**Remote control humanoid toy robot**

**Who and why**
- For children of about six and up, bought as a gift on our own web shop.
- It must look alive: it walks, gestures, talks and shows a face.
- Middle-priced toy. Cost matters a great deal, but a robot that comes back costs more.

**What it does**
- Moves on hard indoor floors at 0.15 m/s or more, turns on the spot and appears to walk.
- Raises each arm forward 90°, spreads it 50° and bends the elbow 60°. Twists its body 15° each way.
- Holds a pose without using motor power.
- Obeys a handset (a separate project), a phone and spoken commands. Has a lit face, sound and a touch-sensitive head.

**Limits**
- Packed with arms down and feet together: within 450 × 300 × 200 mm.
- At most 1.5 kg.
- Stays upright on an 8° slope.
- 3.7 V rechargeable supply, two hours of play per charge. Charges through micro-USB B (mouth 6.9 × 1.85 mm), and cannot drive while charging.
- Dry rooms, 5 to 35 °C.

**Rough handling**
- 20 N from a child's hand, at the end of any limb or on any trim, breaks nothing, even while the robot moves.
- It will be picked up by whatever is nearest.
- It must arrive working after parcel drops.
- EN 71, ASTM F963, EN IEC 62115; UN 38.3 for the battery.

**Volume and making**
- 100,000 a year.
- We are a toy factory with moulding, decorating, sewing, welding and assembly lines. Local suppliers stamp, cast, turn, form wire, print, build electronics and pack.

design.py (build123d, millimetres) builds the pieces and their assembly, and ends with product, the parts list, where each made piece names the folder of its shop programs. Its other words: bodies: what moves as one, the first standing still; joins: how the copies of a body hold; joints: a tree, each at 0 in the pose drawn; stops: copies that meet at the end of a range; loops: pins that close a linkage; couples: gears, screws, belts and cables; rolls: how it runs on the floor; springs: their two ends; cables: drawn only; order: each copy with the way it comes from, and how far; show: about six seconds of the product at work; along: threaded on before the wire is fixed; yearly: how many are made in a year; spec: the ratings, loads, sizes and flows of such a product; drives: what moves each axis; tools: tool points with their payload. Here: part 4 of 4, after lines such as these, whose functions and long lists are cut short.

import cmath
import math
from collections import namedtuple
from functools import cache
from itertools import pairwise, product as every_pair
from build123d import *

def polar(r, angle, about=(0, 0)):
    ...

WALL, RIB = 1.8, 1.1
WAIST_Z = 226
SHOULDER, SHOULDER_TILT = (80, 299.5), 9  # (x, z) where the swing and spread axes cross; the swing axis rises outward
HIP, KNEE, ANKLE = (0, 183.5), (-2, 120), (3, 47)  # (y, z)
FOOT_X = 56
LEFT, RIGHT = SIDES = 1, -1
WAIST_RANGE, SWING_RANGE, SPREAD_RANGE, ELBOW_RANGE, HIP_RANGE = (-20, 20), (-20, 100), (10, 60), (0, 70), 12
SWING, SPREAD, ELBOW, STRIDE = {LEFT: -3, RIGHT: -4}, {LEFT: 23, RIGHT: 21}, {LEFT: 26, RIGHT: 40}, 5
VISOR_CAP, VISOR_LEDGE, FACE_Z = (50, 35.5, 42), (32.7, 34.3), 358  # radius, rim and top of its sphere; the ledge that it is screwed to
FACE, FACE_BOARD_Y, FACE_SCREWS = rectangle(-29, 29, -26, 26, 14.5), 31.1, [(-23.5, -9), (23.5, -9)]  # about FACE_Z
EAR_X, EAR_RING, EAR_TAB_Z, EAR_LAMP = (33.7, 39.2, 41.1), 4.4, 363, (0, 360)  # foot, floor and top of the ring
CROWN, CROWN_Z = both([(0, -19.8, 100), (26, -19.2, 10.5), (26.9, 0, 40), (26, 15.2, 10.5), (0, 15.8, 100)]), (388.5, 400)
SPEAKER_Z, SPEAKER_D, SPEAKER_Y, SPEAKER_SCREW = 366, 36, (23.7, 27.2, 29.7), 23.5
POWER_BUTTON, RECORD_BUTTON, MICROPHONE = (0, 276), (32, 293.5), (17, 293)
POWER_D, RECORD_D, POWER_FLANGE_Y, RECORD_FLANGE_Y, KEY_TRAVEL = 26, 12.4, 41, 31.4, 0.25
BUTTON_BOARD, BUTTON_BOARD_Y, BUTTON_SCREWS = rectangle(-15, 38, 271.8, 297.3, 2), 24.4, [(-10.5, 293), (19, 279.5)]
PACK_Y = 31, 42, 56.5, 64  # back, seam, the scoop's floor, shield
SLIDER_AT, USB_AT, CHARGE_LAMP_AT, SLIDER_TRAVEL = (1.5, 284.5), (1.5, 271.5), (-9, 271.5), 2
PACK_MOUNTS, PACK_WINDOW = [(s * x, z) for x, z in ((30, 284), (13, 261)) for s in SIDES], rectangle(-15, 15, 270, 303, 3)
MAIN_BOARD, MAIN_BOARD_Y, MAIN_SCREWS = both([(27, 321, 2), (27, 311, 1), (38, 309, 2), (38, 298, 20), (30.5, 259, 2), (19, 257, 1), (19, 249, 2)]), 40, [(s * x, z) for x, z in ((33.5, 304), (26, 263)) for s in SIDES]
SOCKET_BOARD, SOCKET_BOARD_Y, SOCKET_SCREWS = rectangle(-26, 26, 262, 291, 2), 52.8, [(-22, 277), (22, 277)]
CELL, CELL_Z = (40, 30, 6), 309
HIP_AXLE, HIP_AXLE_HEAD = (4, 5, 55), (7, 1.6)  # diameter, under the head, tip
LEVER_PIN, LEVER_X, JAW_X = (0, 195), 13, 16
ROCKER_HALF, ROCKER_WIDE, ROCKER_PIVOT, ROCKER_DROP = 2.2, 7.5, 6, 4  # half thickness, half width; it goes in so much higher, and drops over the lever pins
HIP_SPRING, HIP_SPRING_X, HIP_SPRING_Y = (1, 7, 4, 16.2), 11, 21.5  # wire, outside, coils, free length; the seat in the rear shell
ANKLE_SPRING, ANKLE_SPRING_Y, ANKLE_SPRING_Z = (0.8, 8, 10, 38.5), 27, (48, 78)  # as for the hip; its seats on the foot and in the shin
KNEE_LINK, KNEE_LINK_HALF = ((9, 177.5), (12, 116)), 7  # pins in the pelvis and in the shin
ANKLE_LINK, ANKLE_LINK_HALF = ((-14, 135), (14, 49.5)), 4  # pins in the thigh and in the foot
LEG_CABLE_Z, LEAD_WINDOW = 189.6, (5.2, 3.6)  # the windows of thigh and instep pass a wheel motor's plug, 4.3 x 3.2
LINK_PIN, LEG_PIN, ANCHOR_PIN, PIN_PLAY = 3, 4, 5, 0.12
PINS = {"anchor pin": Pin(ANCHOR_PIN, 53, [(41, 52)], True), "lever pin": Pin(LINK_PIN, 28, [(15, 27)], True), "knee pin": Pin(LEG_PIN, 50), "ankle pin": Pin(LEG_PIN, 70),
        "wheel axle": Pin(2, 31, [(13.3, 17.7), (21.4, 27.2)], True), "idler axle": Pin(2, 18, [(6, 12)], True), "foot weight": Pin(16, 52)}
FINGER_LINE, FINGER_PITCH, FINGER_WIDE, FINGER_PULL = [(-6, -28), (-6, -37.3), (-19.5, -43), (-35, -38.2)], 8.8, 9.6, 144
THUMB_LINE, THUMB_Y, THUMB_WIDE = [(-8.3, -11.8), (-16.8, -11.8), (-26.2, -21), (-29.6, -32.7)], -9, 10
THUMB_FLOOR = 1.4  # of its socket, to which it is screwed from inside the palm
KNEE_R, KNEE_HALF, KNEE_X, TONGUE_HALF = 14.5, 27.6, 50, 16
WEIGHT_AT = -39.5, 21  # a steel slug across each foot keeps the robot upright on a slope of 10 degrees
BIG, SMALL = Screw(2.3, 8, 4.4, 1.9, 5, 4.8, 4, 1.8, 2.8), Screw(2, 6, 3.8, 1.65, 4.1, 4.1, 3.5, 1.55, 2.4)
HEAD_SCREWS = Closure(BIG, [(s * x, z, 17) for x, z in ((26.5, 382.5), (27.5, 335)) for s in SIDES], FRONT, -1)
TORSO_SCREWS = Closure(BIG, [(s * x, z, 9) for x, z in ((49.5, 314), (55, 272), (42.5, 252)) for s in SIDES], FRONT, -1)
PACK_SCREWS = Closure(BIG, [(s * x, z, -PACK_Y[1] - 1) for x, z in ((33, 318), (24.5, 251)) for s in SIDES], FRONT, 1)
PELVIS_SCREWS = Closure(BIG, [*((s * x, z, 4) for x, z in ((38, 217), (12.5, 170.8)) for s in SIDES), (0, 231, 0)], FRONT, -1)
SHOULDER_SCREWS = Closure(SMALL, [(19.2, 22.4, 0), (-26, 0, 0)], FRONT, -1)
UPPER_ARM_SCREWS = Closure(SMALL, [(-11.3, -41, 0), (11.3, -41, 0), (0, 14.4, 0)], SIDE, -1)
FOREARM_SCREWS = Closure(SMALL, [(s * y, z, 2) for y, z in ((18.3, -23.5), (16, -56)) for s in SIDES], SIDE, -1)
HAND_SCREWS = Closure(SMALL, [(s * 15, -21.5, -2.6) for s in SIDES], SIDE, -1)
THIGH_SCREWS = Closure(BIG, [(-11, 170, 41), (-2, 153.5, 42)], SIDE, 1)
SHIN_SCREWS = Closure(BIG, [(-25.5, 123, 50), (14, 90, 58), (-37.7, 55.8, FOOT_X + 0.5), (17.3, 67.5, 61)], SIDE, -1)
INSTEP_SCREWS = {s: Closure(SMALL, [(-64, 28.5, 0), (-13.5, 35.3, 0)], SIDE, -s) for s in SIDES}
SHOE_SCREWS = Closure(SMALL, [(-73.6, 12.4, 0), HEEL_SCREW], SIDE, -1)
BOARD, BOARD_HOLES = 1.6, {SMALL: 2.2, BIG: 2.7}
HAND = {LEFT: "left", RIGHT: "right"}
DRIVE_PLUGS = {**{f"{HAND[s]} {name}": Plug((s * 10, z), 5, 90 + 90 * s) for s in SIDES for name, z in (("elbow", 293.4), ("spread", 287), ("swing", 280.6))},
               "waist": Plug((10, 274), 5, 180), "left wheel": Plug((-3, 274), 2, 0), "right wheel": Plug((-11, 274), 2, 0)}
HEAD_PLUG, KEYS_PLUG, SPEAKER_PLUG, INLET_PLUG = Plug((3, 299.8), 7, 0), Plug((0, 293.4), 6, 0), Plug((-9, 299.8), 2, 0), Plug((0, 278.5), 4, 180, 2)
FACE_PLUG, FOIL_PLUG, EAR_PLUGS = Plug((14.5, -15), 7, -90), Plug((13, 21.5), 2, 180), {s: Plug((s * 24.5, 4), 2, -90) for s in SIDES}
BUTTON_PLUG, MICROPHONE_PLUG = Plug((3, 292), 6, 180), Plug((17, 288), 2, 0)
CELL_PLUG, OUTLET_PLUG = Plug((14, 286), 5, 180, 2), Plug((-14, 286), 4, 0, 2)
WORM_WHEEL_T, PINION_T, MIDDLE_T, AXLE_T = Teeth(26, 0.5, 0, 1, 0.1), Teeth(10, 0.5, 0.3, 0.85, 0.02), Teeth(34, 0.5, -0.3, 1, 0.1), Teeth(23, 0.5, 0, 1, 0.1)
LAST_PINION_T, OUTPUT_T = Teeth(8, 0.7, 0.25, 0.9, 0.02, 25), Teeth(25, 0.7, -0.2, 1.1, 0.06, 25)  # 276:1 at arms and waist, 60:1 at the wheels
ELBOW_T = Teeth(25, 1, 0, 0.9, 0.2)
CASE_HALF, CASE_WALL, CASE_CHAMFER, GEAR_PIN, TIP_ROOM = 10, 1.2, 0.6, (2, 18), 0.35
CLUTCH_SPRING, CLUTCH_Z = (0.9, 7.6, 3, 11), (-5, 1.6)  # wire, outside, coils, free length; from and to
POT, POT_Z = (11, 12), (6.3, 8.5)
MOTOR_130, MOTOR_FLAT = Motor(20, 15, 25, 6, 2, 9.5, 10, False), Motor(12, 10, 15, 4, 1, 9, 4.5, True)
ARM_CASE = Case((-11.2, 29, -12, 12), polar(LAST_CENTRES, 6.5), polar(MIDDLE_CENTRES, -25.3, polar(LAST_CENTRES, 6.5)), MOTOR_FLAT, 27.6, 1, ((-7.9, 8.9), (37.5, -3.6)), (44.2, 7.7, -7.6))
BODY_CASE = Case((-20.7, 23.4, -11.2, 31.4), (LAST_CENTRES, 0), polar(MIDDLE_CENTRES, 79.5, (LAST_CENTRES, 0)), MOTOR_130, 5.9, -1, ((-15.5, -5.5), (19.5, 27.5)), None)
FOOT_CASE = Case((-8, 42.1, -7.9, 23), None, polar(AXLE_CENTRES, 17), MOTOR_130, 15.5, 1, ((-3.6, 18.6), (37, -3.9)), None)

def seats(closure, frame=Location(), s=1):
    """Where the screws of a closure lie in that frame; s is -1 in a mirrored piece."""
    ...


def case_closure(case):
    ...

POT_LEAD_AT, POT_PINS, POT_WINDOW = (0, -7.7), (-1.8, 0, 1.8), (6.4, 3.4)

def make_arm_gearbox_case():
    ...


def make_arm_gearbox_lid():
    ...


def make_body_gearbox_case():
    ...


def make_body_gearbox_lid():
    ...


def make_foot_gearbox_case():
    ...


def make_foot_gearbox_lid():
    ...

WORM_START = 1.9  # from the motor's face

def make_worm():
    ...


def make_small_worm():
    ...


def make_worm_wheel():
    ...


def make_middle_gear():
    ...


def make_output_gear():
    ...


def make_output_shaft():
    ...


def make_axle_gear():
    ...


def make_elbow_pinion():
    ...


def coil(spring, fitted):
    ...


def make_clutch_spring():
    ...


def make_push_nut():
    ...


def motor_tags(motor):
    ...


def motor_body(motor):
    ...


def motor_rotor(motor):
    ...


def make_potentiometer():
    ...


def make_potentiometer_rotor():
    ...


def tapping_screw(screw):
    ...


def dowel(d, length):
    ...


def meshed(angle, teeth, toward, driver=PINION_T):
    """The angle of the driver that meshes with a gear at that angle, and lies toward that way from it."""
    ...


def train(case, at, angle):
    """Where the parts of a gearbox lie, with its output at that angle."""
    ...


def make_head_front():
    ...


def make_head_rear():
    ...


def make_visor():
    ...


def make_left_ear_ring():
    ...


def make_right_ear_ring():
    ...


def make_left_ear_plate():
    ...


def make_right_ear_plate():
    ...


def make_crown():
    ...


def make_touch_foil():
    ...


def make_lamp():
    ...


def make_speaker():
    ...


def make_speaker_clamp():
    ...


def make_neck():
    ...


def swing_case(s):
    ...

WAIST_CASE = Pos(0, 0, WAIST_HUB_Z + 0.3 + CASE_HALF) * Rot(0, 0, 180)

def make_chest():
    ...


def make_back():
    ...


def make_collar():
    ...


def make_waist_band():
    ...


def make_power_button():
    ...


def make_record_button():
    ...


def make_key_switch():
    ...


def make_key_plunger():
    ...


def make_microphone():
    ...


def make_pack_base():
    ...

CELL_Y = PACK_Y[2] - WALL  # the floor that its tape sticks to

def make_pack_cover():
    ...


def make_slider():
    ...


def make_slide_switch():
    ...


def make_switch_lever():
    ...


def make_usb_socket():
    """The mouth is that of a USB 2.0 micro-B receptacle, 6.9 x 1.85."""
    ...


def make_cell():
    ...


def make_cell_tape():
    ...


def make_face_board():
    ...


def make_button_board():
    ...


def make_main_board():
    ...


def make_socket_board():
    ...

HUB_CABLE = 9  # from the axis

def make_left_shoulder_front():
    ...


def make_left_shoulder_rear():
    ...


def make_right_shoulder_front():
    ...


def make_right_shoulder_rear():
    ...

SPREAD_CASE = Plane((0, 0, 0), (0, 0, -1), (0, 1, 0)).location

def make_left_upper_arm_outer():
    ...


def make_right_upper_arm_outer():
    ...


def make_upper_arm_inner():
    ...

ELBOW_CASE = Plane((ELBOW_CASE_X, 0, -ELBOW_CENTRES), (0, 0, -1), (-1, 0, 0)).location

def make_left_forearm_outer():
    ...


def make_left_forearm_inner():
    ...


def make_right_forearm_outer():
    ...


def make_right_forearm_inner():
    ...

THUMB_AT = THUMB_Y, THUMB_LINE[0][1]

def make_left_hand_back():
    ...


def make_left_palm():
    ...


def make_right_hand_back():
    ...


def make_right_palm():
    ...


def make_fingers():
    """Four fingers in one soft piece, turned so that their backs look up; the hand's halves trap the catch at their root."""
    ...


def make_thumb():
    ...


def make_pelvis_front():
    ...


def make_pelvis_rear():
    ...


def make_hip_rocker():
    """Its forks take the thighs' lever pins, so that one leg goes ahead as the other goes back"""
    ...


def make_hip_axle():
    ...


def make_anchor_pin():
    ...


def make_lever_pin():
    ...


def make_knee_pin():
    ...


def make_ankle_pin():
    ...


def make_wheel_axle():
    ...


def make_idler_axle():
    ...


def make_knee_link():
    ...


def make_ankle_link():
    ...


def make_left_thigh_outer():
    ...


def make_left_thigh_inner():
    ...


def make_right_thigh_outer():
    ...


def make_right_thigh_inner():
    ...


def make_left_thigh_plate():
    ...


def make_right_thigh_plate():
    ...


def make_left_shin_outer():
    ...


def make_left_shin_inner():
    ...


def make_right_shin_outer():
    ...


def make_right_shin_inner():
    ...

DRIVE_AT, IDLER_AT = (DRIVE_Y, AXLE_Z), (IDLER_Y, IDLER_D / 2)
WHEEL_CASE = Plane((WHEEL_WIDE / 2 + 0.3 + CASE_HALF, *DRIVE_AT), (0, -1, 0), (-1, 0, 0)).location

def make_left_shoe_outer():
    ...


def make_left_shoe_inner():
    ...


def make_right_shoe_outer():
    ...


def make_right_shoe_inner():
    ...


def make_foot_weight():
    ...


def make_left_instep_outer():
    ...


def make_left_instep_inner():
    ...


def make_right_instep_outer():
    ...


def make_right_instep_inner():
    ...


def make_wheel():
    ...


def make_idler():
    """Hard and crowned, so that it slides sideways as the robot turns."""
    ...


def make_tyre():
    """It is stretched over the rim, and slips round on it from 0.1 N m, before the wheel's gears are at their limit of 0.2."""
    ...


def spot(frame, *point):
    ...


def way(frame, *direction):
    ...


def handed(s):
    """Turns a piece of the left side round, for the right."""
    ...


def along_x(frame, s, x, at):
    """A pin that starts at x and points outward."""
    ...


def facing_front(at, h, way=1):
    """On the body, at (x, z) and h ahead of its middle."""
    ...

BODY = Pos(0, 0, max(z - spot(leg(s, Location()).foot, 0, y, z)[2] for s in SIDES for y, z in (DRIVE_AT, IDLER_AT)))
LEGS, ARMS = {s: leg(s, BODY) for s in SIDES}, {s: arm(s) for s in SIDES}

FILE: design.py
ROCKER = BODY * Pos(0, *LEVER_PIN) * Rot(0, 0, math.degrees(math.asin((LEVER_PIN[1] - HIP[1]) * math.sin(math.radians(STRIDE)) / JAW_X)))
REAR = Rot(0, 180, 0)  # a board that faces the other way keeps its top up


def hip_spring_length(s):
    """Its seat on the rocker touches it at the rim."""
    return round(HIP_SPRING_Y - max(spot(ROCKER, s * HIP_SPRING_X + k * HIP_SPRING[1] / 2, ROCKER_WIDE, 0)[1] for k in SIDES), 2)


def ankle_spring_seat(s):
    return LEGS[s].foot * Pos(0, ANKLE_SPRING_Y, ANKLE_SPRING_Z[0])


def ankle_spring_length(s):
    """The shin's shelf touches it at the rim."""
    shelf = ankle_spring_seat(s).inverse() * LEGS[s].shin
    return round(min(spot(shelf, s * FOOT_X, ANKLE_SPRING_Y + k * ANKLE_SPRING[1] / 2, ANKLE_SPRING_Z[1])[2] for k in SIDES), 2)


def make_left_ankle_spring():
    return coil(ANKLE_SPRING, ankle_spring_length(LEFT))


def make_right_ankle_spring():
    return coil(ANKLE_SPRING, ankle_spring_length(RIGHT))


def make_left_hip_spring():
    return coil(HIP_SPRING, hip_spring_length(LEFT))


def make_right_hip_spring():
    return coil(HIP_SPRING, hip_spring_length(RIGHT))


TRAINS = {"waist": train(BODY_CASE, BODY * WAIST_CASE, 45),
          **{f"{HAND[s]} swing": train(BODY_CASE, BODY * swing_case(s), 45 + s * SWING[s]) for s in SIDES},
          **{f"{HAND[s]} spread": train(ARM_CASE, ARMS[s].upper * handed(s) * SPREAD_CASE, SPREAD[s] - SHOULDER_TILT) for s in SIDES},
          **{f"{HAND[s]} elbow": train(ARM_CASE, ARMS[s].fore * handed(s) * ELBOW_CASE, meshed(-s * ELBOW[s], ELBOW_T, 0, ELBOW_T)) for s in SIDES},
          **{f"{HAND[s]} wheel": train(FOOT_CASE, LEGS[s].foot * WHEEL_CASE, 0) for s in SIDES}}


def trains(*cases):
    return [t for t in TRAINS.values() if t.case in cases]


SERVOS = trains(BODY_CASE, ARM_CASE)
WHEELS, IDLERS = ([LEGS[s].foot * along_x(Location(), 1, 0, at) for s in SIDES] for at in (DRIVE_AT, IDLER_AT))
KEYS = [facing_front(at, BUTTON_BOARD_Y + BOARD) for at in (POWER_BUTTON, RECORD_BUTTON)]
SWITCH = facing_front(SLIDER_AT, -SOCKET_BOARD_Y - BOARD, -1)
SWITCHED_ON = SWITCH * Pos(SLIDER_TRAVEL / 2, 0, 0)
BIG_SCREWS = {"head": seats(HEAD_SCREWS, BODY), "torso": seats(TORSO_SCREWS, BODY), "pack": seats(PACK_SCREWS, BODY), "pelvis": seats(PELVIS_SCREWS, BODY),
              "pack mount": [facing_front(at, WALL - PACK_Y[0]) for at in PACK_MOUNTS], "button board": [facing_front(at, BUTTON_BOARD_Y, -1) for at in BUTTON_SCREWS],
              **{f"{HAND[s]} thigh": seats(THIGH_SCREWS, LEGS[s].thigh, s) for s in SIDES}, **{f"{HAND[s]} shin": seats(SHIN_SCREWS, LEGS[s].shin, s) for s in SIDES}}
SMALL_SCREWS = {**{name: seats(case_closure(t.case), t.at) for name, t in TRAINS.items()},
                "face board": [facing_front((x, FACE_Z + z), FACE_BOARD_Y, -1) for x, z in FACE_SCREWS], "speaker": [facing_front((s * SPEAKER_SCREW, SPEAKER_Z), WALL - SPEAKER_Y[0]) for s in SIDES],
                "main board": [facing_front(at, -MAIN_BOARD_Y - BOARD, -1) for at in MAIN_SCREWS], "socket board": [facing_front(at, -SOCKET_BOARD_Y) for at in SOCKET_SCREWS],
                **{f"{HAND[s]} shoulder": seats(SHOULDER_SCREWS, ARMS[s].shoulder, s) for s in SIDES}, **{f"{HAND[s]} upper arm": seats(UPPER_ARM_SCREWS, ARMS[s].upper, s) for s in SIDES},
                **{f"{HAND[s]} forearm": seats(FOREARM_SCREWS, ARMS[s].fore, s) for s in SIDES}, **{f"{HAND[s]} hand": seats(HAND_SCREWS, ARMS[s].hand, s) for s in SIDES},
                **{f"{HAND[s]} thumb": [along_x(ARMS[s].hand, s, THUMB_LINE[0][0] + THUMB_FLOOR, THUMB_AT)] for s in SIDES},
                **{f"{HAND[s]} instep": seats(INSTEP_SCREWS[s], LEGS[s].foot) for s in SIDES}, **{f"{HAND[s]} shoe": seats(SHOE_SCREWS, LEGS[s].foot, s) for s in SIDES}}
GEAR_PINS = {name: [p * Pos(0, 0, -GEAR_PIN[1] / 2) for p in (t.wheel, t.middle) if p] for name, t in TRAINS.items()}
SHORT_PINS = {f"{HAND[s]} {name}": [along_x(frame, s, x - 10, at)] for s in SIDES
              for name, frame, x, at in (("thigh", LEGS[s].thigh, FOOT_X, ANKLE_LINK[0]), ("shin", LEGS[s].shin, KNEE_X, KNEE_LINK[1]), ("foot", LEGS[s].foot, 0, ANKLE_LINK[1]))}


def every(groups):
    return [place for places in groups.values() for place in places]


if __name__ == "__main__":
    (left_arm, right_arm), (left_leg, right_leg) = ARMS.values(), LEGS.values()
    big_screw, small_screw, gear_pin, short_pin = tapping_screw(BIG), tapping_screw(SMALL), dowel(*GEAR_PIN), dowel(LINK_PIN, 20)
    motor, motor_shaft, flat_motor, flat_motor_shaft = motor_body(MOTOR_130), motor_rotor(MOTOR_130), motor_body(MOTOR_FLAT), motor_rotor(MOTOR_FLAT)
    worm_gear, small_worm, worm_wheel, middle_gear, output_gear, output_shaft = make_worm(), make_small_worm(), make_worm_wheel(), make_middle_gear(), make_output_gear(), make_output_shaft()
    clutch_spring, push_nut, pot, pot_rotor, axle_gear, elbow_pinion = make_clutch_spring(), make_push_nut(), make_potentiometer(), make_potentiometer_rotor(), make_axle_gear(), make_elbow_pinion()
    upper_arm_inner, fingers, thumb = make_upper_arm_inner(), make_fingers(), make_thumb()
    hip_axle, knee_link, ankle_link, wheel, tyre = make_hip_axle(), make_knee_link(), make_ankle_link(), make_wheel(), make_tyre()
    anchor_pin, lever_pin, knee_pin, ankle_pin, wheel_axle, idler_axle = make_anchor_pin(), make_lever_pin(), make_knee_pin(), make_ankle_pin(), make_wheel_axle(), make_idler_axle()
    idler, foot_weight, lamp, key_switch, key_plunger = make_idler(), make_foot_weight(), make_lamp(), make_key_switch(), make_key_plunger()
    assembly = Compound(children=[
        BODY * make_pelvis_front(),  # Pelvis front-1
        BODY * make_pelvis_rear(),  # Pelvis rear-1
        ROCKER * make_hip_rocker(),  # Hip rocker-1
        facing_front((HIP_SPRING_X, LEVER_PIN[1]), -HIP_SPRING_Y) * make_left_hip_spring(),  # Left hip spring-1
        facing_front((-HIP_SPRING_X, LEVER_PIN[1]), -HIP_SPRING_Y) * make_right_hip_spring(),  # Right hip spring-1
        BODY * make_chest(),  # Chest-1
        BODY * make_back(),  # Back-1
        BODY * make_collar(),  # Collar-1
        BODY * make_waist_band(),  # Waist band-1
        facing_front(POWER_BUTTON, 0) * make_power_button(),  # Power button-1
        facing_front(RECORD_BUTTON, 0) * make_record_button(),  # Record button-1

        facing_front((0, 0), BUTTON_BOARD_Y) * make_button_board(),  # Button board-1
        *[at * key_switch for at in KEYS],  # Key switch
        *[at * key_plunger for at in KEYS],  # Key plunger
        facing_front(MICROPHONE, 36.3) * make_microphone(),  # Microphone-1
        BODY * make_pack_base(),  # Pack base-1
        BODY * make_pack_cover(),  # Pack cover-1
        facing_front((0, 0), -MAIN_BOARD_Y - BOARD) * make_main_board(),  # Main board-1
        facing_front((0, 0), -SOCKET_BOARD_Y) * REAR * make_socket_board(),  # Socket board-1
        SWITCH * make_slide_switch(),  # Slide switch-1
        SWITCHED_ON * make_switch_lever(),  # Switch lever-1
        SWITCHED_ON * make_slider(),  # Slider-1
        facing_front(USB_AT, -SOCKET_BOARD_Y - BOARD) * REAR * make_usb_socket(),  # Charging socket-1
        facing_front((0, CELL_Z - 1), -CELL_Y) * make_cell_tape(),  # Cell tape-1
        facing_front((0, CELL_Z), 1 - CELL_Y) * make_cell(),  # Cell-1
        BODY * make_neck(),  # Neck-1
        BODY * make_head_front(),  # Head front-1
        BODY * make_head_rear(),  # Head rear-1
        BODY * make_visor(),  # Visor-1
        facing_front((0, FACE_Z), FACE_BOARD_Y) * make_face_board(),  # Face board-1
        BODY * make_crown(),  # Crown-1
        BODY * Pos(0, -2, CROWN_Z[1] - WALL) * make_touch_foil(),  # Touch foil-1
        BODY * make_left_ear_ring(),  # Left ear ring-1
        BODY * make_right_ear_ring(),  # Right ear ring-1
        BODY * make_left_ear_plate(),  # Left ear plate-1
        BODY * make_right_ear_plate(),  # Right ear plate-1
        *[along_x(BODY, s, EAR_X[1] - 7.2, EAR_LAMP) * lamp for s in SIDES],  # Ear lamp
        facing_front((0, SPEAKER_Z), -SPEAKER_Y[0], -1) * make_speaker(),  # Speaker-1
        facing_front((0, SPEAKER_Z), -SPEAKER_Y[0]) * make_speaker_clamp(),  # Speaker clamp-1
        left_arm.shoulder * make_left_shoulder_front(),  # Left shoulder front-1
        left_arm.shoulder * make_left_shoulder_rear(),  # Left shoulder rear-1
        right_arm.shoulder * make_right_shoulder_front(),  # Right shoulder front-1
        right_arm.shoulder * make_right_shoulder_rear(),  # Right shoulder rear-1
        left_arm.upper * make_left_upper_arm_outer(),  # Left upper arm outer-1
        right_arm.upper * make_right_upper_arm_outer(),  # Right upper arm outer-1
        *[ARMS[s].upper * handed(s) * upper_arm_inner for s in SIDES],  # Upper arm inner
        left_arm.fore * make_left_forearm_outer(),  # Left forearm outer-1
        left_arm.fore * make_left_forearm_inner(),  # Left forearm inner-1
        right_arm.fore * make_right_forearm_outer(),  # Right forearm outer-1
        right_arm.fore * make_right_forearm_inner(),  # Right forearm inner-1
        left_arm.hand * make_left_hand_back(),  # Left hand back-1
        left_arm.hand * make_left_palm(),  # Left palm-1
        right_arm.hand * make_right_hand_back(),  # Right hand back-1
        right_arm.hand * make_right_palm(),  # Right palm-1
        *[ARMS[s].hand * handed(s) * Rot(0, FINGER_PULL, 0) * fingers for s in SIDES],  # Fingers
        *[ARMS[s].hand * Pos(0, THUMB_Y, 0) * handed(s) * thumb for s in SIDES],  # Thumb
        left_leg.thigh * make_left_thigh_outer(),  # Left thigh outer-1
        left_leg.thigh * make_left_thigh_inner(),  # Left thigh inner-1
        left_leg.thigh * make_left_thigh_plate(),  # Left thigh plate-1
        right_leg.thigh * make_right_thigh_outer(),  # Right thigh outer-1
        right_leg.thigh * make_right_thigh_inner(),  # Right thigh inner-1
        right_leg.thigh * make_right_thigh_plate(),  # Right thigh plate-1
        left_leg.shin * make_left_shin_outer(),  # Left shin outer-1
        left_leg.shin * make_left_shin_inner(),  # Left shin inner-1
        right_leg.shin * make_right_shin_outer(),  # Right shin outer-1
        right_leg.shin * make_right_shin_inner(),  # Right shin inner-1
        *[LEGS[s].knee_link * knee_link for s in SIDES],  # Knee link
        *[LEGS[s].ankle_link * ankle_link for s in SIDES],  # Ankle link
        ankle_spring_seat(LEFT) * make_left_ankle_spring(),  # Left ankle spring-1
        ankle_spring_seat(RIGHT) * make_right_ankle_spring(),  # Right ankle spring-1
        *[along_x(LEGS[s].thigh, s, HIP_AXLE[1], HIP) * hip_axle for s in SIDES],  # Hip axle
        *[along_x(BODY, s, KNEE_X + KNEE_LINK_HALF - PINS["anchor pin"].long, KNEE_LINK[0]) * anchor_pin for s in SIDES],  # Anchor pin
        *[along_x(LEGS[s].thigh, s, LEVER_X, LEVER_PIN) * lever_pin for s in SIDES],  # Lever pin
        *[along_x(LEGS[s].thigh, s, KNEE_X - 25, KNEE) * knee_pin for s in SIDES],  # Knee pin
        *[along_x(LEGS[s].shin, s, FOOT_X - 35, ANKLE) * ankle_pin for s in SIDES],  # Ankle pin
        *[at * short_pin for at in every(SHORT_PINS)],  # Short pin
        left_leg.foot * make_left_instep_outer(),  # Left instep outer-1
        left_leg.foot * make_left_instep_inner(),  # Left instep inner-1
        left_leg.foot * make_left_shoe_outer(),  # Left shoe outer-1
        left_leg.foot * make_left_shoe_inner(),  # Left shoe inner-1
        right_leg.foot * make_right_instep_outer(),  # Right instep outer-1
        right_leg.foot * make_right_instep_inner(),  # Right instep inner-1
        right_leg.foot * make_right_shoe_outer(),  # Right shoe outer-1
        right_leg.foot * make_right_shoe_inner(),  # Right shoe inner-1
        *[along_x(LEGS[s].foot, 1, -PINS["foot weight"].long / 2, WEIGHT_AT) * foot_weight for s in SIDES],  # Foot weight
        *[at * wheel for at in WHEELS],  # Wheel
        *[at * tyre for at in WHEELS],  # Tyre
        *[at * idler for at in IDLERS],  # Idler
        *[t.at * make_body_gearbox_case() for t in trains(BODY_CASE)],  # Body gearbox case
        *[t.at * make_body_gearbox_lid() for t in trains(BODY_CASE)],  # Body gearbox lid
        *[t.at * make_arm_gearbox_case() for t in trains(ARM_CASE)],  # Arm gearbox case
        *[t.at * make_arm_gearbox_lid() for t in trains(ARM_CASE)],  # Arm gearbox lid
        *[t.at * make_foot_gearbox_case() for t in trains(FOOT_CASE)],  # Foot gearbox case
        *[t.at * make_foot_gearbox_lid() for t in trains(FOOT_CASE)],  # Foot gearbox lid
        *[t.motor * motor for t in trains(BODY_CASE, FOOT_CASE)],  # Motor
        *[t.rotor * motor_shaft for t in trains(BODY_CASE, FOOT_CASE)],  # Motor shaft
        *[t.rotor * Pos(0, 0, WORM_START) * worm_gear for t in trains(BODY_CASE, FOOT_CASE)],  # Worm
        *[t.motor * flat_motor for t in trains(ARM_CASE)],  # Flat motor
        *[t.rotor * flat_motor_shaft for t in trains(ARM_CASE)],  # Flat motor shaft
        *[t.rotor * Pos(0, 0, WORM_START) * small_worm for t in trains(ARM_CASE)],  # Small worm
        *[t.wheel * worm_wheel for t in TRAINS.values()],  # Worm wheel
        *[t.middle * middle_gear for t in SERVOS],  # Middle gear
        *[t.output * output_gear for t in SERVOS],  # Output gear
        *[t.output * output_shaft for t in SERVOS],  # Output shaft
        *[t.output * Pos(0, 0, CLUTCH_Z[0]) * clutch_spring for t in SERVOS],  # Clutch spring
        *[t.output * Pos(0, 0, CLUTCH_Z[1]) * push_nut for t in SERVOS],  # Push nut
        *[t.at * pot for t in SERVOS],  # Potentiometer
        *[t.output * pot_rotor for t in SERVOS],  # Potentiometer rotor
        *[TRAINS[f"{HAND[s]} elbow"].output * elbow_pinion for s in SIDES],  # Elbow pinion
        *[t.output * axle_gear for t in trains(FOOT_CASE)],  # Axle gear
        *[t.output * Pos(0, 0, -CASE_HALF - 0.8) * wheel_axle for t in trains(FOOT_CASE)],  # Wheel axle
        *[at * Pos(0, 0, -PINS["idler axle"].long / 2) * idler_axle for at in IDLERS],  # Idler axle
        *[at * gear_pin for at in every(GEAR_PINS)],  # Gear pin
        *[at * big_screw for at in every(BIG_SCREWS)],  # Screw
        *[at * small_screw for at in every(SMALL_SCREWS)],  # Small screw
    ])


# ---------------------------------------------------------------- the product
WHITE, BLUE, SILVER, GREY, BLACK, NAVY = "white plastic", "#0a55d0 paint", "#b4b6ba paint", "#7d7f84 plastic", "black plastic", "#0d1160 plastic"
MADE = [("ABS", WHITE, "Pelvis front, Pelvis rear, Chest, Back, Pack base, Pack cover, Neck, Head front, Head rear"),
        ("ABS", WHITE, ", ".join(f"{hand} {name}" for hand in ("Left", "Right") for name in ("shoulder front", "shoulder rear", "forearm outer", "forearm inner", "thigh outer", "thigh inner", "shin outer", "shin inner", "shoe outer", "shoe inner"))),
        ("ABS", BLUE, "Collar, Waist band, Crown, Left hand back, Left palm, Right hand back, Right palm, Left thigh plate, Right thigh plate"),
        ("ABS", SILVER, "Left upper arm outer, Right upper arm outer, Upper arm inner, Left instep outer, Left instep inner, Right instep outer, Right instep inner, Left ear plate, Right ear plate"),
        ("TPU", GREY, "Fingers, Thumb"),
        ("ABS", GREY, "Body gearbox case, Body gearbox lid, Arm gearbox case, Arm gearbox lid, Foot gearbox case, Foot gearbox lid"),
        ("ABS", BLACK, "Speaker clamp, Slider, Knee link, Ankle link"),
        ("PC", "#141a9c clear plastic", "Visor"),
        ("PC", NAVY, "Power button, Record button"),
        ("PC", "#1028e0 plastic", "Left ear ring, Right ear ring"),
        ("acetal (POM)", WHITE, "Worm wheel, Middle gear, Output gear, Output shaft, Axle gear, Elbow pinion, Hip rocker, Wheel, Idler"),
        ("PA6", WHITE, "Worm, Small worm"),
        ("rubber NR", "black rubber", "Tyre"),
        ("spring steel", "steel", "Clutch spring, Left hip spring, Right hip spring, Left ankle spring, Right ankle spring"),
        ("bolt steel 23MnB4", "zinc steel", "Hip axle, Anchor pin, Lever pin, Wheel axle, Idler axle"),
        ("cold-heading steel C10C", "zinc steel", "Knee pin, Ankle pin, Foot weight"),
        ("FR4", BLACK, "Face board"),
        ("FR4", "green plastic", "Main board, Button board, Socket board")]
UNITS = [("130-size brushed DC motor 3.7 V 0.7 W, with knurled shaft and varistor", "steel", {"Motor": 14, "Motor shaft": 0.8}),
         ("FF-N20 flat brushed DC motor 3.7 V 0.4 W, with knurled shaft and varistor", "steel", {"Flat motor": 4.5, "Flat motor shaft": 0.14}),
         ("rotary position potentiometer 10k, 11 x 12", BLACK, {"Potentiometer": 0.3, "Potentiometer rotor": 0.1}),
         ("tactile push switch PTS645, 6 x 6 x 5, 1.6 N", BLACK, {"Key switch": 0.2, "Key plunger": 0.04}),
         ("slide switch SS12D00G3, SPDT 50 V 0.3 A, travel 2", "steel", {"Slide switch": 0.4, "Switch lever": 0.02}),
         ("micro-USB B socket, upright", "steel", {"Charging socket": 0.3}),
         ("lithium polymer cell 603040, 3.7 V 600 mAh, 10C, with 7 A protection circuit and 10k thermistor", "aluminium", {"Cell": 13}),
         ("loudspeaker 36 mm, 8 ohm 0.5 W", BLACK, {"Speaker": 8}),
         ("electret microphone 6 x 2.7", "aluminium", {"Microphone": 0.2})]
PIECES = {**{name: {"folder": name.lower().replace(" ", "_"), "material": material, "finish": finish} for material, finish, names in MADE for name in names.split(", ")},
          **{name: {"bought": unit, "finish": finish, "grams": grams} for unit, finish, parts in UNITS for name, grams in parts.items()},
          "Touch foil": {"bought": "self-adhesive copper foil 30 x 12", "material": "copper", "finish": "copper", "grams": 0.3},
          "Cell tape": {"bought": "double-sided foam tape 34 x 10 x 1", "material": "foam", "finish": "black foam", "grams": 0.05},
          "Push nut": {"bought": "push-on spring clip for a 4 mm shaft", "material": "spring steel", "grams": 0.2},
          "Ear lamp": {"bought": "LED 3", "finish": "blue plastic"},
          "Screw": {"bought": "TAPPING 2.3x8"}, "Small screw": {"bought": "TAPPING 2x6"},
          **{name: {"bought": f"ISO2338 {size}"} for name, size in (("Gear pin", "2x18"), ("Short pin", "3x20"))}}
X, Y, Z, MINUS_X, MINUS_Y, MINUS_Z = (1, 0, 0), (0, 1, 0), (0, 0, 1), (-1, 0, 0), (0, -1, 0), (0, 0, -1)
bodies, joins, joints, couples, loops, stops, drives, cables = {"pelvis": []}, [], [], [], [], [], [], []


def only(names):
    return [f"{name}-1" for name in names.split(", ")]


def numbered(kind, groups, key):
    owners = [name for name, places in groups.items() for _ in places]
    return [f"{kind}-{k}" for k, name in enumerate(owners, 1) if name == key]


def screws(key):
    return numbered("Screw", BIG_SCREWS, key) + numbered("Small screw", SMALL_SCREWS, key)


def carry(body, *copies):
    bodies.setdefault(body, []).extend(copies)


def hinge(name, on, moves, frame, at, axis, **more):
    joints.append({"name": name, "type": "hinge", "on": on, "moves": moves, "at": spot(frame, *at), "axis": way(frame, *axis), **more})


def put(copies, frame=None, side=None, travel=40):
    return {"put": [copies] if isinstance(copies, str) else copies, **({"from": way(frame, *side), "travel": travel} if frame else {})}


def group(name, *steps):
    return {"group": name, "steps": list(steps)}


def gearbox(name, body, output, follows, sense, rated, peak, speed):
    """Lists the gearbox that the body carries, and gives the steps that build it; sense is the turn of its output for each degree of the joint it follows.
    The ratings take the greased train at 35% (39% at the wheels), and the motors' stall at 3.3 and 1.6 mN m."""
    t = TRAINS[name]
    flat, cases = t.case is ARM_CASE, {ARM_CASE: "Arm", BODY_CASE: "Body", FOOT_CASE: "Foot"}
    copy = lambda kind, among: f"{kind}-{[other.at is t.at for other in among].index(True) + 1}"
    case, lid = (copy(f"{cases[t.case]} gearbox {half}", trains(t.case)) for half in ("case", "lid"))
    can, shaft, screw = (copy(kind, trains(ARM_CASE) if flat else trains(BODY_CASE, FOOT_CASE)) for kind in (("Flat motor", "Flat motor shaft", "Small worm") if flat else ("Motor", "Motor shaft", "Worm")))
    cog, pins = copy("Worm wheel", TRAINS.values()), numbered("Gear pin", GEAR_PINS, name)
    down = lambda copies: put(copies, t.at, Z, 30)
    carry(body, case, lid, can, *pins, *screws(name))
    carry(f"{name} rotor", shaft, screw)
    carry(f"{name} worm wheel", cog)
    joins.append([screw, shaft, "press"])
    hinge(f"{name} rotor", body, f"{name} rotor", t.motor, (0, 0, 0), Z)
    hinge(f"{name} worm wheel", body, f"{name} worm wheel", t.wheel, (0, 0, 0), Z)
    drives.append({"joint": name, "by": [can, shaft], "rated": rated, "peak": peak, "speed": speed})
    motor_steps = [down(cog), group(f"{name} motor", put([can, shaft]), put(screw, t.motor, Z, 12)), down(f"@{name} motor")]
    if t.middle:
        middle, gear, stem, spring, nut, track, wiper = (copy(kind, SERVOS) for kind in ("Middle gear", "Output gear", "Output shaft", "Clutch spring", "Push nut", "Potentiometer", "Potentiometer rotor"))
        carry(body, track)
        carry(output, gear, stem, spring, nut, wiper)  # gear and stem turn as one until the clutch clicks over
        carry(f"{name} middle gear", middle)
        joins.extend([[nut, stem, "clamp"], [track, lid, "glue"]])
        hinge(f"{name} middle gear", body, f"{name} middle gear", t.middle, (0, 0, 0), Z)
        couples.append({"follows": f"{name} middle gear", "drive": follows, "ratio": -sense * OUTPUT_T.count / LAST_PINION_T.count, "between": [middle, gear]})
        couples.append({"follows": f"{name} worm wheel", "drive": f"{name} middle gear", "ratio": -MIDDLE_T.count / PINION_T.count, "between": [cog, middle]})
        steps = [group(f"{name} clutch", put(stem), down(gear), down(spring), down(nut)), down(f"@{name} clutch"), *motor_steps, down(middle),
                 group(f"{name} lid", put(lid), put([track, wiper], t.at, MINUS_Z, 30)), down(f"@{name} lid")]
    else:
        gear, axle = (copy(kind, trains(FOOT_CASE)) for kind in ("Axle gear", "Wheel axle"))
        carry(output, gear, axle)
        joins.append([gear, axle, "press"])
        couples.append({"follows": f"{name} worm wheel", "drive": follows, "ratio": -sense * AXLE_T.count / PINION_T.count, "between": [cog, gear]})
        steps = [*motor_steps, group(f"{name} axle", put(axle), down(gear)), down(f"@{name} axle"), down(lid)]
    couples.append({"follows": f"{name} rotor", "drive": f"{name} worm wheel", "ratio": -t.case.way * WORM_WHEEL_T.count, "between": [screw, cog]})
    return [put(case), down(pins), *steps, down(screws(name))]


def arm_steps(s):
    hand, k, (mount, shoulder, upper, fore, wrist) = HAND[s], SIDES.index(s) + 1, ARMS[s]
    own = lambda name: f"{hand.capitalize()} {name}-1"
    inward, since = (-s, 0, 0), lambda limits, now: [limit - now for limit in limits]
    outer, (inner, pinion, digits, opposed) = own("upper arm outer"), (f"{kind}-{k}" for kind in ("Upper arm inner", "Elbow pinion", "Fingers", "Thumb"))
    carry(f"{hand} shoulder", own("shoulder front"), own("shoulder rear"), *screws(f"{hand} shoulder"))
    carry(f"{hand} upper arm", outer, inner, *screws(f"{hand} upper arm"))
    carry(f"{hand} forearm", own("forearm outer"), own("forearm inner"), own("hand back"), own("palm"), digits, opposed, *(copy for part in ("forearm", "hand", "thumb") for copy in screws(f"{hand} {part}")))
    carry(f"{hand} elbow pinion", pinion)
    hinge(f"{hand} swing", "torso", f"{hand} shoulder", mount, (0, 0, 0), MINUS_X, range=since(SWING_RANGE, SWING[s]))
    hinge(f"{hand} spread", f"{hand} shoulder", f"{hand} upper arm", shoulder, (0, 0, 0), (0, -s, 0), range=since(SPREAD_RANGE, SPREAD[s]))
    hinge(f"{hand} elbow", f"{hand} upper arm", f"{hand} forearm", fore, (0, 0, 0), MINUS_X, range=since(ELBOW_RANGE, ELBOW[s]))
    hinge(f"{hand} elbow pinion", f"{hand} forearm", f"{hand} elbow pinion", TRAINS[f"{hand} elbow"].at, (0, 0, 0), Z)
    couples.append({"follows": f"{hand} elbow pinion", "drive": f"{hand} elbow", "ratio": s, "between": [pinion, outer]})
    return group(
        f"{hand} arm", put(own("forearm outer")),
        group(f"{hand} spread drive", *gearbox(f"{hand} spread", f"{hand} upper arm", f"{hand} shoulder", f"{hand} spread", 1, 0.08, 0.15, 90)),
        group(f"{hand} upper arm", put(outer), put(f"@{hand} spread drive", upper, inward), put(inner, upper, inward), put(screws(f"{hand} upper arm"), upper, inward)),
        group(f"{hand} elbow drive", *gearbox(f"{hand} elbow", f"{hand} forearm", f"{hand} elbow pinion", f"{hand} elbow pinion", 1, 0.08, 0.15, 90), put(pinion, fore, (s, 0, 0))),
        put(f"@{hand} elbow drive", fore, inward, 50), put(f"@{hand} upper arm", fore, inward, 60),
        group(f"{hand} palm", put(own("palm")), put(opposed, wrist, inward), put(screws(f"{hand} thumb"), wrist, (s, 0, 0))),
        group(f"{hand} hand", put(own("hand back")), put(digits, wrist, inward), put(f"@{hand} palm", wrist, inward), put(screws(f"{hand} hand"), wrist, inward)),
        put(f"@{hand} hand", fore, inward), put(own("forearm inner"), fore, inward, 60), put(screws(f"{hand} forearm"), fore, inward),
        put(own("shoulder front"), shoulder, MINUS_Y), put(own("shoulder rear"), shoulder, Y), put(screws(f"{hand} shoulder"), shoulder, Y),
        group(f"{hand} swing drive", *gearbox(f"{hand} swing", "torso", f"{hand} shoulder", f"{hand} swing", s, 0.15, 0.3, 90)), put(f"@{hand} swing drive", mount, inward))


def leg_steps(s):
    hand, k, (thigh, shin, foot, knee_link, ankle_link) = HAND[s], SIDES.index(s) + 1, LEGS[s]
    own, pin = lambda name: f"{hand.capitalize()} {name}-1", lambda name: numbered("Short pin", SHORT_PINS, f"{hand} {name}")[0]
    inward, (cradle, cover) = (-s, 0, 0), (own("instep outer"), own("instep inner"))[::s]
    upper_link, lower_link, axle, anchor, knee, ankle, weight, hub, rubber = (f"{kind}-{k}" for kind in "Knee link, Ankle link, Hip axle, Anchor pin, Knee pin, Ankle pin, Foot weight, Wheel, Tyre".split(", "))
    lever, idler_axle, idler = (f"{kind}-{k}" for kind in ("Lever pin", "Idler axle", "Idler"))
    carry(f"{hand} thigh", own("thigh outer"), own("thigh inner"), own("thigh plate"), axle, knee, lever, pin("thigh"), *screws(f"{hand} thigh"))
    carry(f"{hand} shin", own("shin outer"), own("shin inner"), ankle, pin("shin"), *screws(f"{hand} shin"))
    carry(f"{hand} foot", cradle, cover, own("shoe outer"), own("shoe inner"), pin("foot"), own("ankle spring"), weight, *screws(f"{hand} instep"), *screws(f"{hand} shoe"))
    carry(f"{hand} knee link", upper_link, anchor)
    carry(f"{hand} ankle link", lower_link)
    carry(f"{hand} wheel", hub, rubber)
    carry(f"{hand} idler", idler, idler_axle)
    joins.append([own("thigh plate"), own("thigh outer"), "glue"])
    # The steel pins hold by their knurls, which are drawn plain; the tyres are stretched on, not pressed
    joins.extend([a, b, "press"] for a, b in ((axle, own("thigh outer")), (lever, own("thigh inner")), (anchor, upper_link), (hub, f"Wheel axle-{k}"), (rubber, hub), (idler, idler_axle)))
    # The wheels drive the hips, against the centring springs, and their worms hold the stride; that is the "load"
    hinge(f"{hand} hip", "pelvis", f"{hand} thigh", BODY, (s * KNEE_X, *HIP), MINUS_X, **({"range": [-HIP_RANGE - STRIDE, HIP_RANGE - STRIDE], "holds_by": "load"} if s == LEFT else {}))
    hinge(f"{hand} knee", f"{hand} thigh", f"{hand} shin", thigh, (s * KNEE_X, *KNEE), X)
    hinge(f"{hand} ankle", f"{hand} shin", f"{hand} foot", foot, (0, *ANKLE), X)
    hinge(f"{hand} knee link", "pelvis", f"{hand} knee link", knee_link, (0, *KNEE_LINK[0]), X)
    hinge(f"{hand} ankle link", f"{hand} thigh", f"{hand} ankle link", ankle_link, (0, *ANKLE_LINK[0]), X)
    hinge(f"{hand} wheel", f"{hand} foot", f"{hand} wheel", foot, (0, *DRIVE_AT), X)
    hinge(f"{hand} idler", f"{hand} foot", f"{hand} idler", foot, (0, *IDLER_AT), X)
    loops.extend([{"between": [f"{hand} knee link", f"{hand} shin"], "at": spot(knee_link, 0, *KNEE_LINK[1]), "axis": X},
                  {"between": [f"{hand} ankle link", f"{hand} foot"], "at": spot(ankle_link, 0, *ANKLE_LINK[1]), "axis": X},
                  {"between": ["hip rocker", f"{hand} thigh"], "type": "slot", "at": spot(thigh, s * JAW_X, *LEVER_PIN), "axis": X,
                   "along": way(ROCKER, *Vector(s * (LEVER_PIN[1] - HIP[1]), 0, -JAW_X).normalized())}])
    return group(
        f"{hand} leg", put(own("thigh outer")), put([knee, pin("thigh")], thigh, inward, 60),
        group(f"{hand} drive wheel", put(hub), put(rubber, foot, X)),
        group(f"{hand} foot drive", *gearbox(f"{hand} wheel", f"{hand} foot", f"{hand} wheel", f"{hand} wheel", -1, 0.03, 0.07, 820), put(f"@{hand} drive wheel", foot, MINUS_X)),
        group(f"{hand} idler", put(idler), put(idler_axle, foot, X)),
        group(f"{hand} foot", put(cradle), put([weight, pin("foot")], foot, MINUS_X), put(f"@{hand} foot drive", foot, MINUS_X), put(f"@{hand} idler", foot, MINUS_X), put(lower_link, foot, MINUS_X),
              put(cover, foot, MINUS_X, 60), put(screws(f"{hand} instep"), foot, inward, 50), put(own("ankle spring"), foot, Z),
              put(own("shoe outer"), foot, (s, 0, 0), 60), put(own("shoe inner"), foot, inward, 60), put(screws(f"{hand} shoe"), foot, inward, 50)),
        group(f"{hand} knee link", put(upper_link), put(anchor, thigh, inward, 60)),
        group(f"{hand} shin", put(own("shin outer")), put([ankle, pin("shin")], shin, inward, 80), put(f"@{hand} foot", shin, inward, 100), put(f"@{hand} knee link", shin, inward),
              put(own("shin inner"), shin, inward, 60), put(screws(f"{hand} shin"), shin, inward, 50)),
        put(f"@{hand} shin", thigh, inward, 80), put(own("thigh inner"), thigh, inward, 60), put(screws(f"{hand} thigh"), thigh, (s, 0, 0), 50),
        put([lever, axle], thigh, inward, 60), put(own("thigh plate"), thigh, (s, 0, 0)))


def behind(copies, travel=50):
    return put(copies, BODY, Y, travel)


def ahead(copies, travel=50):
    return put(copies, BODY, MINUS_Y, travel)


carry("pelvis", *only("Pelvis front, Pelvis rear, Left hip spring, Right hip spring"), *screws("pelvis"))
carry("hip rocker", "Hip rocker-1")
carry("torso", *only("Chest, Back, Collar, Waist band, Button board, Microphone, Pack base, Pack cover, Main board, Socket board, Slide switch, Charging socket, Cell tape, Cell, Neck, Head front, Head rear"),
      *only("Visor, Face board, Crown, Touch foil, Left ear ring, Right ear ring, Left ear plate, Right ear plate, Speaker, Speaker clamp"), "Key switch-1", "Key switch-2", "Ear lamp-1", "Ear lamp-2",
      *(copy for key in ("head", "torso", "pack", "pack mount", "button board", "face board", "speaker", "main board", "socket board") for copy in screws(key)))
carry("power key", "Power button-1", "Key plunger-1")
carry("record key", "Record button-1", "Key plunger-2")
carry("slider", "Slider-1", "Switch lever-1")
# Foil and tape stick by their own adhesive
joins += [[*only(pair), "glue"] for pair in ("Collar, Chest", "Microphone, Chest", "Touch foil, Crown", "Left ear plate, Left ear ring", "Right ear plate, Right ear ring", "Cell tape, Pack cover", "Cell, Cell tape")]
joins += [["Ear lamp-1", "Left ear ring-1", "glue"], ["Ear lamp-2", "Right ear ring-1", "glue"], ["Key switch-1", "Button board-1", "solder"], ["Key switch-2", "Button board-1", "solder"],
          ["Power button-1", "Key plunger-1", "press"], ["Record button-1", "Key plunger-2", "press"], ["Slide switch-1", "Socket board-1", "solder"], ["Charging socket-1", "Socket board-1", "solder"]]
hinge("waist", "pelvis", "torso", BODY, (0, 0, WAIST_Z), Z, range=list(WAIST_RANGE))
hinge("hip rocker", "pelvis", "hip rocker", ROCKER, (0, 0, 0), Z)
joints += [{"name": name, "type": "slide", "on": "torso", "moves": name, "at": spot(at, 0, 0, 4), "axis": Y, "range": [0, KEY_TRAVEL]} for name, at in zip(("power key", "record key"), KEYS)]
joints += [{"name": "slider", "type": "slide", "on": "torso", "moves": "slider", "at": spot(SWITCHED_ON, 0, 0, 3), "axis": MINUS_X, "range": [0, SLIDER_TRAVEL]}]
stops += [{"joint": "left hip", "at": end * HIP_RANGE - STRIDE, "between": ["Lever pin-1", shell]} for end, shell in ((1, "Pelvis rear-1"), (-1, "Pelvis front-1"))]

order = [
    put("Chest-1"), ahead("Collar-1"), behind("Microphone-1"),
    group("keys", put("Button board-1"), ahead(["Key switch-1", "Key plunger-1"]), ahead(["Key switch-2", "Key plunger-2"]), ahead(only("Power button, Record button"))), behind("@keys"), behind(screws("button board")),
    arm_steps(LEFT), behind("@left arm", 70), arm_steps(RIGHT), behind("@right arm", 70),
    leg_steps(LEFT), leg_steps(RIGHT),
    group("waist drive", *gearbox("waist", "torso", "pelvis", "waist", -1, 0.15, 0.3, 60)),
    group("lower body", put("Pelvis front-1"), behind("@left leg", 80), behind("@right leg", 80), {"put": ["Hip rocker-1"], "path": [[0, 0, ROCKER_DROP], [0, 50, 0]]},
          behind(only("Left hip spring, Right hip spring")), behind("Pelvis rear-1"), behind(screws("pelvis")),
          put("Waist band-1", BODY, Z), put("@waist drive", BODY, Z)), behind("@lower body", 80),
    group("crown", put("Crown-1"), put("Touch foil-1", BODY, MINUS_Z)),
    *(group(f"{HAND[s]} ear", put(f"{HAND[s].capitalize()} ear ring-1"), put(f"{HAND[s].capitalize()} ear plate-1", BODY, (s, 0, 0)), put(f"Ear lamp-{k}", BODY, (-s, 0, 0))) for k, s in enumerate(SIDES, 1)),
    group("head rear", put("Head rear-1"), ahead("Speaker-1"), ahead("Speaker clamp-1"), ahead(screws("speaker"))),
    group("head", put("Head front-1"), ahead("Visor-1"), behind("Face board-1"), behind(screws("face board")), behind("@crown"), behind("@left ear"), behind("@right ear"),
          behind("Neck-1"), behind("@head rear"), behind(screws("head"), 70)), behind("@head", 70),
    group("sockets", put("Socket board-1"), behind(only("Slide switch, Switch lever")), behind("Charging socket-1"), behind("Slider-1")),
    group("pack cover", put("Pack cover-1"), ahead("@sockets"), ahead(screws("socket board")), ahead("Cell tape-1"), ahead("Cell-1")),
    group("pack", put("Pack base-1"), behind("Main board-1"), behind(screws("main board")), behind("@pack cover"), ahead(screws("pack"))),
    group("back", put("Back-1"), behind("@pack"), ahead(screws("pack mount"))), behind("@back", 70), behind(screws("torso"), 70)]

# Supply: the cell (3.7 V, 600 mAh, 6 A) feeds the socket board, with its 3.5 A fuse and the MOSFET that the slide switch works. Its plugs have two 2 A contacts a pole.
#   The 280 mA charger reads the cell's thermistor (3 to 44 C), has a timer, and holds the MOSFET off while the cable is in.
#   VBAT, 2.9 to 4.2 V, 4 A (6 A for 0.2 s), goes on to the main board's five DRV8411, the amplifier and the face board. All nine drives at rated torque take 2.7 A.
#   +3V3, 0.3 A, comes straight from VBAT by a low-drop regulator (XC6220, 60 mV), so the controller keeps 3.0 V down to the cell's empty 3.1.
# Motors: each has a bridge of 4 A peak that works from 1.7 V and chops at 0.74 A (130 size) or 0.43 A (flat). The controller cuts a drive that stalls for 0.2 s:
#   it sees that on the potentiometers of arms and waist, and on the current of each wheel.
# Leads: each of the seven servos has a 5-way plug of its own (motor, +3V3, wiper, ground), and each wheel motor a 2-way plug. Every lead is laid in a seam,
#   or passes a window that takes its plug, so gearboxes and limbs are wired and tried by themselves. There are no brakes.
# Head: the 7-way plug serves the face board (dots, ear lamps, receiver, touch foil), a 2-way plug the speaker.
# Stop: on the standby key (6-way plug, with record key and microphone) the controller puts all bridges to sleep; the slide switch cuts VBAT.
# Leads are drawn taut and without their plug housings. They are cut 15 longer for each joint that they pass, and 60 longer at the main board, so that the back can be laid aside
COLOURS = "red", "black", "yellow", "green", "blue", "white", "orange"


def on(body, frame, *places, s=1):
    return [(body, Vector(spot(frame, s * x, y, z))) for x, y, z in places]


def inside(*places, s=1):
    return on("torso", BODY, *places, s=s)


def pins(plug, y, *numbers, s=1, lift=0):
    """Where the wires leave those pins of a plug, or all of them."""
    spots = [polar((k - (plug.pins + 1) / 2) * plug.pitch, plug.turn, plug.at) for k in numbers or range(1, plug.pins + 1)]
    return inside(*((u, y, v + lift) for u, v in spots), s=s)


def main_pins(plug, *numbers):
    return pins(plug, MAIN_BOARD_Y - 4, *numbers)


def wires(starts, route, ends, d=0.5):
    """A wire from each start to its end."""
    middle = [starts[0][1], *(p for _, p in route), ends[0][1]]
    across, rows = starts[-1][1] - starts[0][1] + Vector(0.01, 0, 0), []
    for (body, p), before, after in zip(route, middle, middle[2:]):
        across = (across - across.project_to_line(after - before)).normalized()
        rows.append([(body, p + across * (k - (len(starts) - 1) / 2) * d) for k in range(len(starts))])
    for colour, *points in zip(COLOURS, starts, *rows, ends):
        spots = [p for _, p in points]
        ways = [((b - a).normalized() + (c - b).normalized()).normalized() for a, b, c in zip([spots[0] * 2 - spots[1], *spots], spots, [*spots[1:], spots[-1] * 2 - spots[-2]])]
        cables.append({"d": d, "finish": f"{colour} plastic", "through": [[body, [round(v, 2) for v in p], [round(v, 3) for v in w]] for (body, p), w in zip(points, ways)]})


def motor_leads(name, body, route):
    t = TRAINS[name]
    wires(main_pins(DRIVE_PLUGS[name], 1, 2), route, on(body, t.motor, *motor_tags(t.case.motor)), 0.6)


def pot_leads(name, body, route):
    at, (_, y) = TRAINS[name].at, POT_LEAD_AT
    wires(main_pins(DRIVE_PLUGS[name], 3, 4, 5), [*route, *on(body, at, (0, y, CASE_HALF + 1))], on(body, at, *((x, y, POT_Z[1]) for x in POT_PINS)))


for s in SIDES:
    hand, (mount, shoulder, upper, fore, _), (thigh, shin, foot, *_) = HAND[s], ARMS[s], LEGS[s]
    ball, upper_arm, forearm = ((f"{hand} {name}", frame * handed(s)) for name, frame in (("shoulder", shoulder), ("upper arm", upper), ("forearm", fore)))
    over, under = ([*inside((12, 29, z), (19, 25.5, z + 1), s=s), *on("torso", mount, (-43, 25.2, k * 2), (-36.5, 20, k * 5), (-37, 8, k * 10), s=s), *on(*ball, (-33, 0, k * HUB_CABLE), (-26, 0, k * 6))]
                   for k, z in ((1, 291), (-1, 287)))
    barrel = on(*upper_arm, (-18, 2, 0), (-14.5, 7, -3), (-11, 12, -8))
    down = on(*upper_arm, (-3, 12, -15), (0, 12, -22), (1, 12, -31), (8, 9.5, -34.5), (10, 3, -41))
    elbow = [*on(*upper_arm, (5, 0, -54), (-7, 0, -64), (-12, 0, -69)), *on(*forearm, (-12, -1, -16))]
    wrist = on(*forearm, (-11, 11, -21), (-6, 13.5, -28), (0, 14, -33), (0, 14, -44), (0, 13.5, -51.5), (0, 10, -57), (0, 9.2, -68), (1, 5, -74), (1, -3, -74))
    to_swing = inside((12, 28, 282), (13, 0, 280), (17, -19, 275), (27, -22.5, 272)) if s == LEFT else inside((-12, 28, 281), (-19, 25, 279), (-28, 24, 273))
    to_foot = [*inside((4, 26, 272), (6, 17, 262), (8, 14, 249), (9, 7, 245), s=s),
               *on("pelvis", BODY, (HUB_CABLE, 0, 241), (8.5, 0, 232), (9, -1, 220), (13, -11, 206), (14.5, -14, 196), (15.5, -9.5, 190.3), (18.5, -2, 189.8), (22, 0, LEG_CABLE_Z), s=s),
               *on(f"{hand} thigh", thigh, (30, 0, 189.6), (37, -5, 189), (41, -19, 178), (43, -18, 158), (45, -8, 140), s=s),
               *on(f"{hand} shin", shin, (46, -9, 122), (47, -10, 100), (48, -12, 78), (53, -18, 58), s=s), *on(f"{hand} foot", foot, (0, -19, 45), (5, -18, 36), (10, -16, 29))]
    motor_leads(f"{hand} swing", "torso", to_swing)
    motor_leads(f"{hand} spread", upper_arm[0], [*over, *barrel, *down, *on(*upper_arm, (5, 0, -50), (-3, 0, -49))])
    motor_leads(f"{hand} elbow", forearm[0], [*under, *barrel, *down, *elbow, *wrist])
    motor_leads(f"{hand} wheel", f"{hand} foot", to_foot)
    pot_leads(f"{hand} swing", "torso", inside((10, 26, 283), (11, 9, 295), (14, 2, 297.5), s=s))
    pot_leads(f"{hand} spread", upper_arm[0], [*over, *barrel[:2], *on(*upper_arm, (-11, 12, 4), (-3, 13, 8.5), (6, 13, 6))])
    pot_leads(f"{hand} elbow", forearm[0], [*under, *barrel, *down, *elbow, *on(*forearm, (-13, 7, -22))])
    wires(pins(EAR_PLUGS[s], 4 - FACE_BOARD_Y, lift=FACE_Z), inside((24, -16, 362), (23, -6, 361), s=s), inside((28, 1.2, 360), (28, -1.2, 360), s=s))
motor_leads("waist", "torso", inside((9, 26, 274), (6, 0, 272), (12, -17, 272), (20, -20, 271), (22.7, -20, 265)))
pot_leads("waist", "torso", inside((6, 24, 275), (1, 12, 274)))
wires(main_pins(SPEAKER_PLUG), inside((-8, 22, 299), (-6, 8, 304), (-5, 6, 330), (-2, 14, 348)), inside((-5, 26, 356), (5, 26, 356)), 0.6)
wires(main_pins(HEAD_PLUG), inside((3, 24, 299), (3, 7, 306), (4, 2, 326), (10, -8, 338), (14, -17, 342)), pins(FACE_PLUG, 4 - FACE_BOARD_Y, lift=FACE_Z))
wires(main_pins(KEYS_PLUG), inside((0, 26, 293), (1, 8, 292), (3, -10, 292)), pins(BUTTON_PLUG, 4 - BUTTON_BOARD_Y))
wires(pins(FOIL_PLUG, 4 - FACE_BOARD_Y, 1, lift=FACE_Z), inside((11, -15, 383), (7, -5, 392)), inside((6, -2, CROWN_Z[1] - WALL - 0.2)))
wires(pins(MICROPHONE_PLUG, -BUTTON_BOARD_Y - BOARD - 4), inside((17, -32.5, 289.5)), inside((15.8, -36.2, 293), (18.2, -36.2, 293)))
wires(pins(CELL_PLUG, SOCKET_BOARD_Y - 5.5, s=-1), inside((-15, 44, 287), (-17, 45, 290)), inside(*((-22 + 2 * k, 50.5, 294) for k in range(CELL_PLUG.pins))), 1)
wires(pins(OUTLET_PLUG, SOCKET_BOARD_Y - 5.5, s=-1), inside((13, 44, 282), (8, 48, 279), (3, 51, 278.5)), pins(INLET_PLUG, MAIN_BOARD_Y + BOARD + 5.5), 1)

product = {
    "name": "Remote-control toy humanoid robot",
    "yearly": 100000,
    "pieces": PIECES,
    "bodies": bodies,
    "joins": joins,
    "joints": joints,
    "loops": loops,
    "couples": couples,
    "stops": stops,
    "springs": [*({"copy": f"{HAND[s].capitalize()} hip spring-1", "from": ["pelvis", spot(BODY, s * HIP_SPRING_X, HIP_SPRING_Y, LEVER_PIN[1])],
                   "to": ["hip rocker", spot(BODY, s * HIP_SPRING_X, HIP_SPRING_Y - hip_spring_length(s), LEVER_PIN[1])]} for s in SIDES),
                *({"copy": f"{HAND[s].capitalize()} ankle spring-1", "from": [f"{HAND[s]} foot", spot(ankle_spring_seat(s), 0, 0, 0)],
                   "to": [f"{HAND[s]} shin", spot(ankle_spring_seat(s), 0, 0, ankle_spring_length(s))]} for s in SIDES)],
    "drives": drives,
    "rolls": {"along": MINUS_Y, "wheels": [[f"{HAND[s]} {name}", f"{tread}-{k}"] for name, tread in (("wheel", "Tyre"), ("idler", "Idler")) for k, s in enumerate(SIDES, 1)]},
    "tools": [{"on": f"Fingers-{k}", "at": spot(ARMS[s].hand, s * FINGER_LINE[2][0], 0, FINGER_LINE[2][1]), "payload_kg": 0} for k, s in enumerate(SIDES, 1)],
    "cables": cables,
    "order": order,
    "show": [{"light": True, "seconds": 0.4},
             {"move": {"roll": 40, "left hip": -15, "waist": 12, "left swing": 40, "right swing": -14, "left elbow": 25}, "seconds": 1},
             {"move": {"roll": 80, "left hip": 5, "waist": -12, "left swing": -10, "right swing": 40, "left elbow": -12, "right elbow": 20}, "seconds": 1},
             {"move": {"roll": 160, "left hip": -STRIDE, "waist": 0, "left swing": 95, "right swing": 95, "left elbow": 42, "right elbow": 28}, "seconds": 1.3},
             {"move": {"waist": 18, "left swing": 20, "right swing": 20, "left spread": 35, "right spread": 37, "left elbow": -22, "right elbow": -36}, "seconds": 1.2},
             {"move": {"roll": 0, "left hip": 0, "waist": 0, "left swing": 0, "right swing": 0, "left spread": 0, "right spread": 0, "left elbow": 0, "right elbow": 0}, "seconds": 1.5}],
    "spec": {"size": [None, None, 400], "grams": 1260, "volts": 3.7, "run_hours": 2},
}
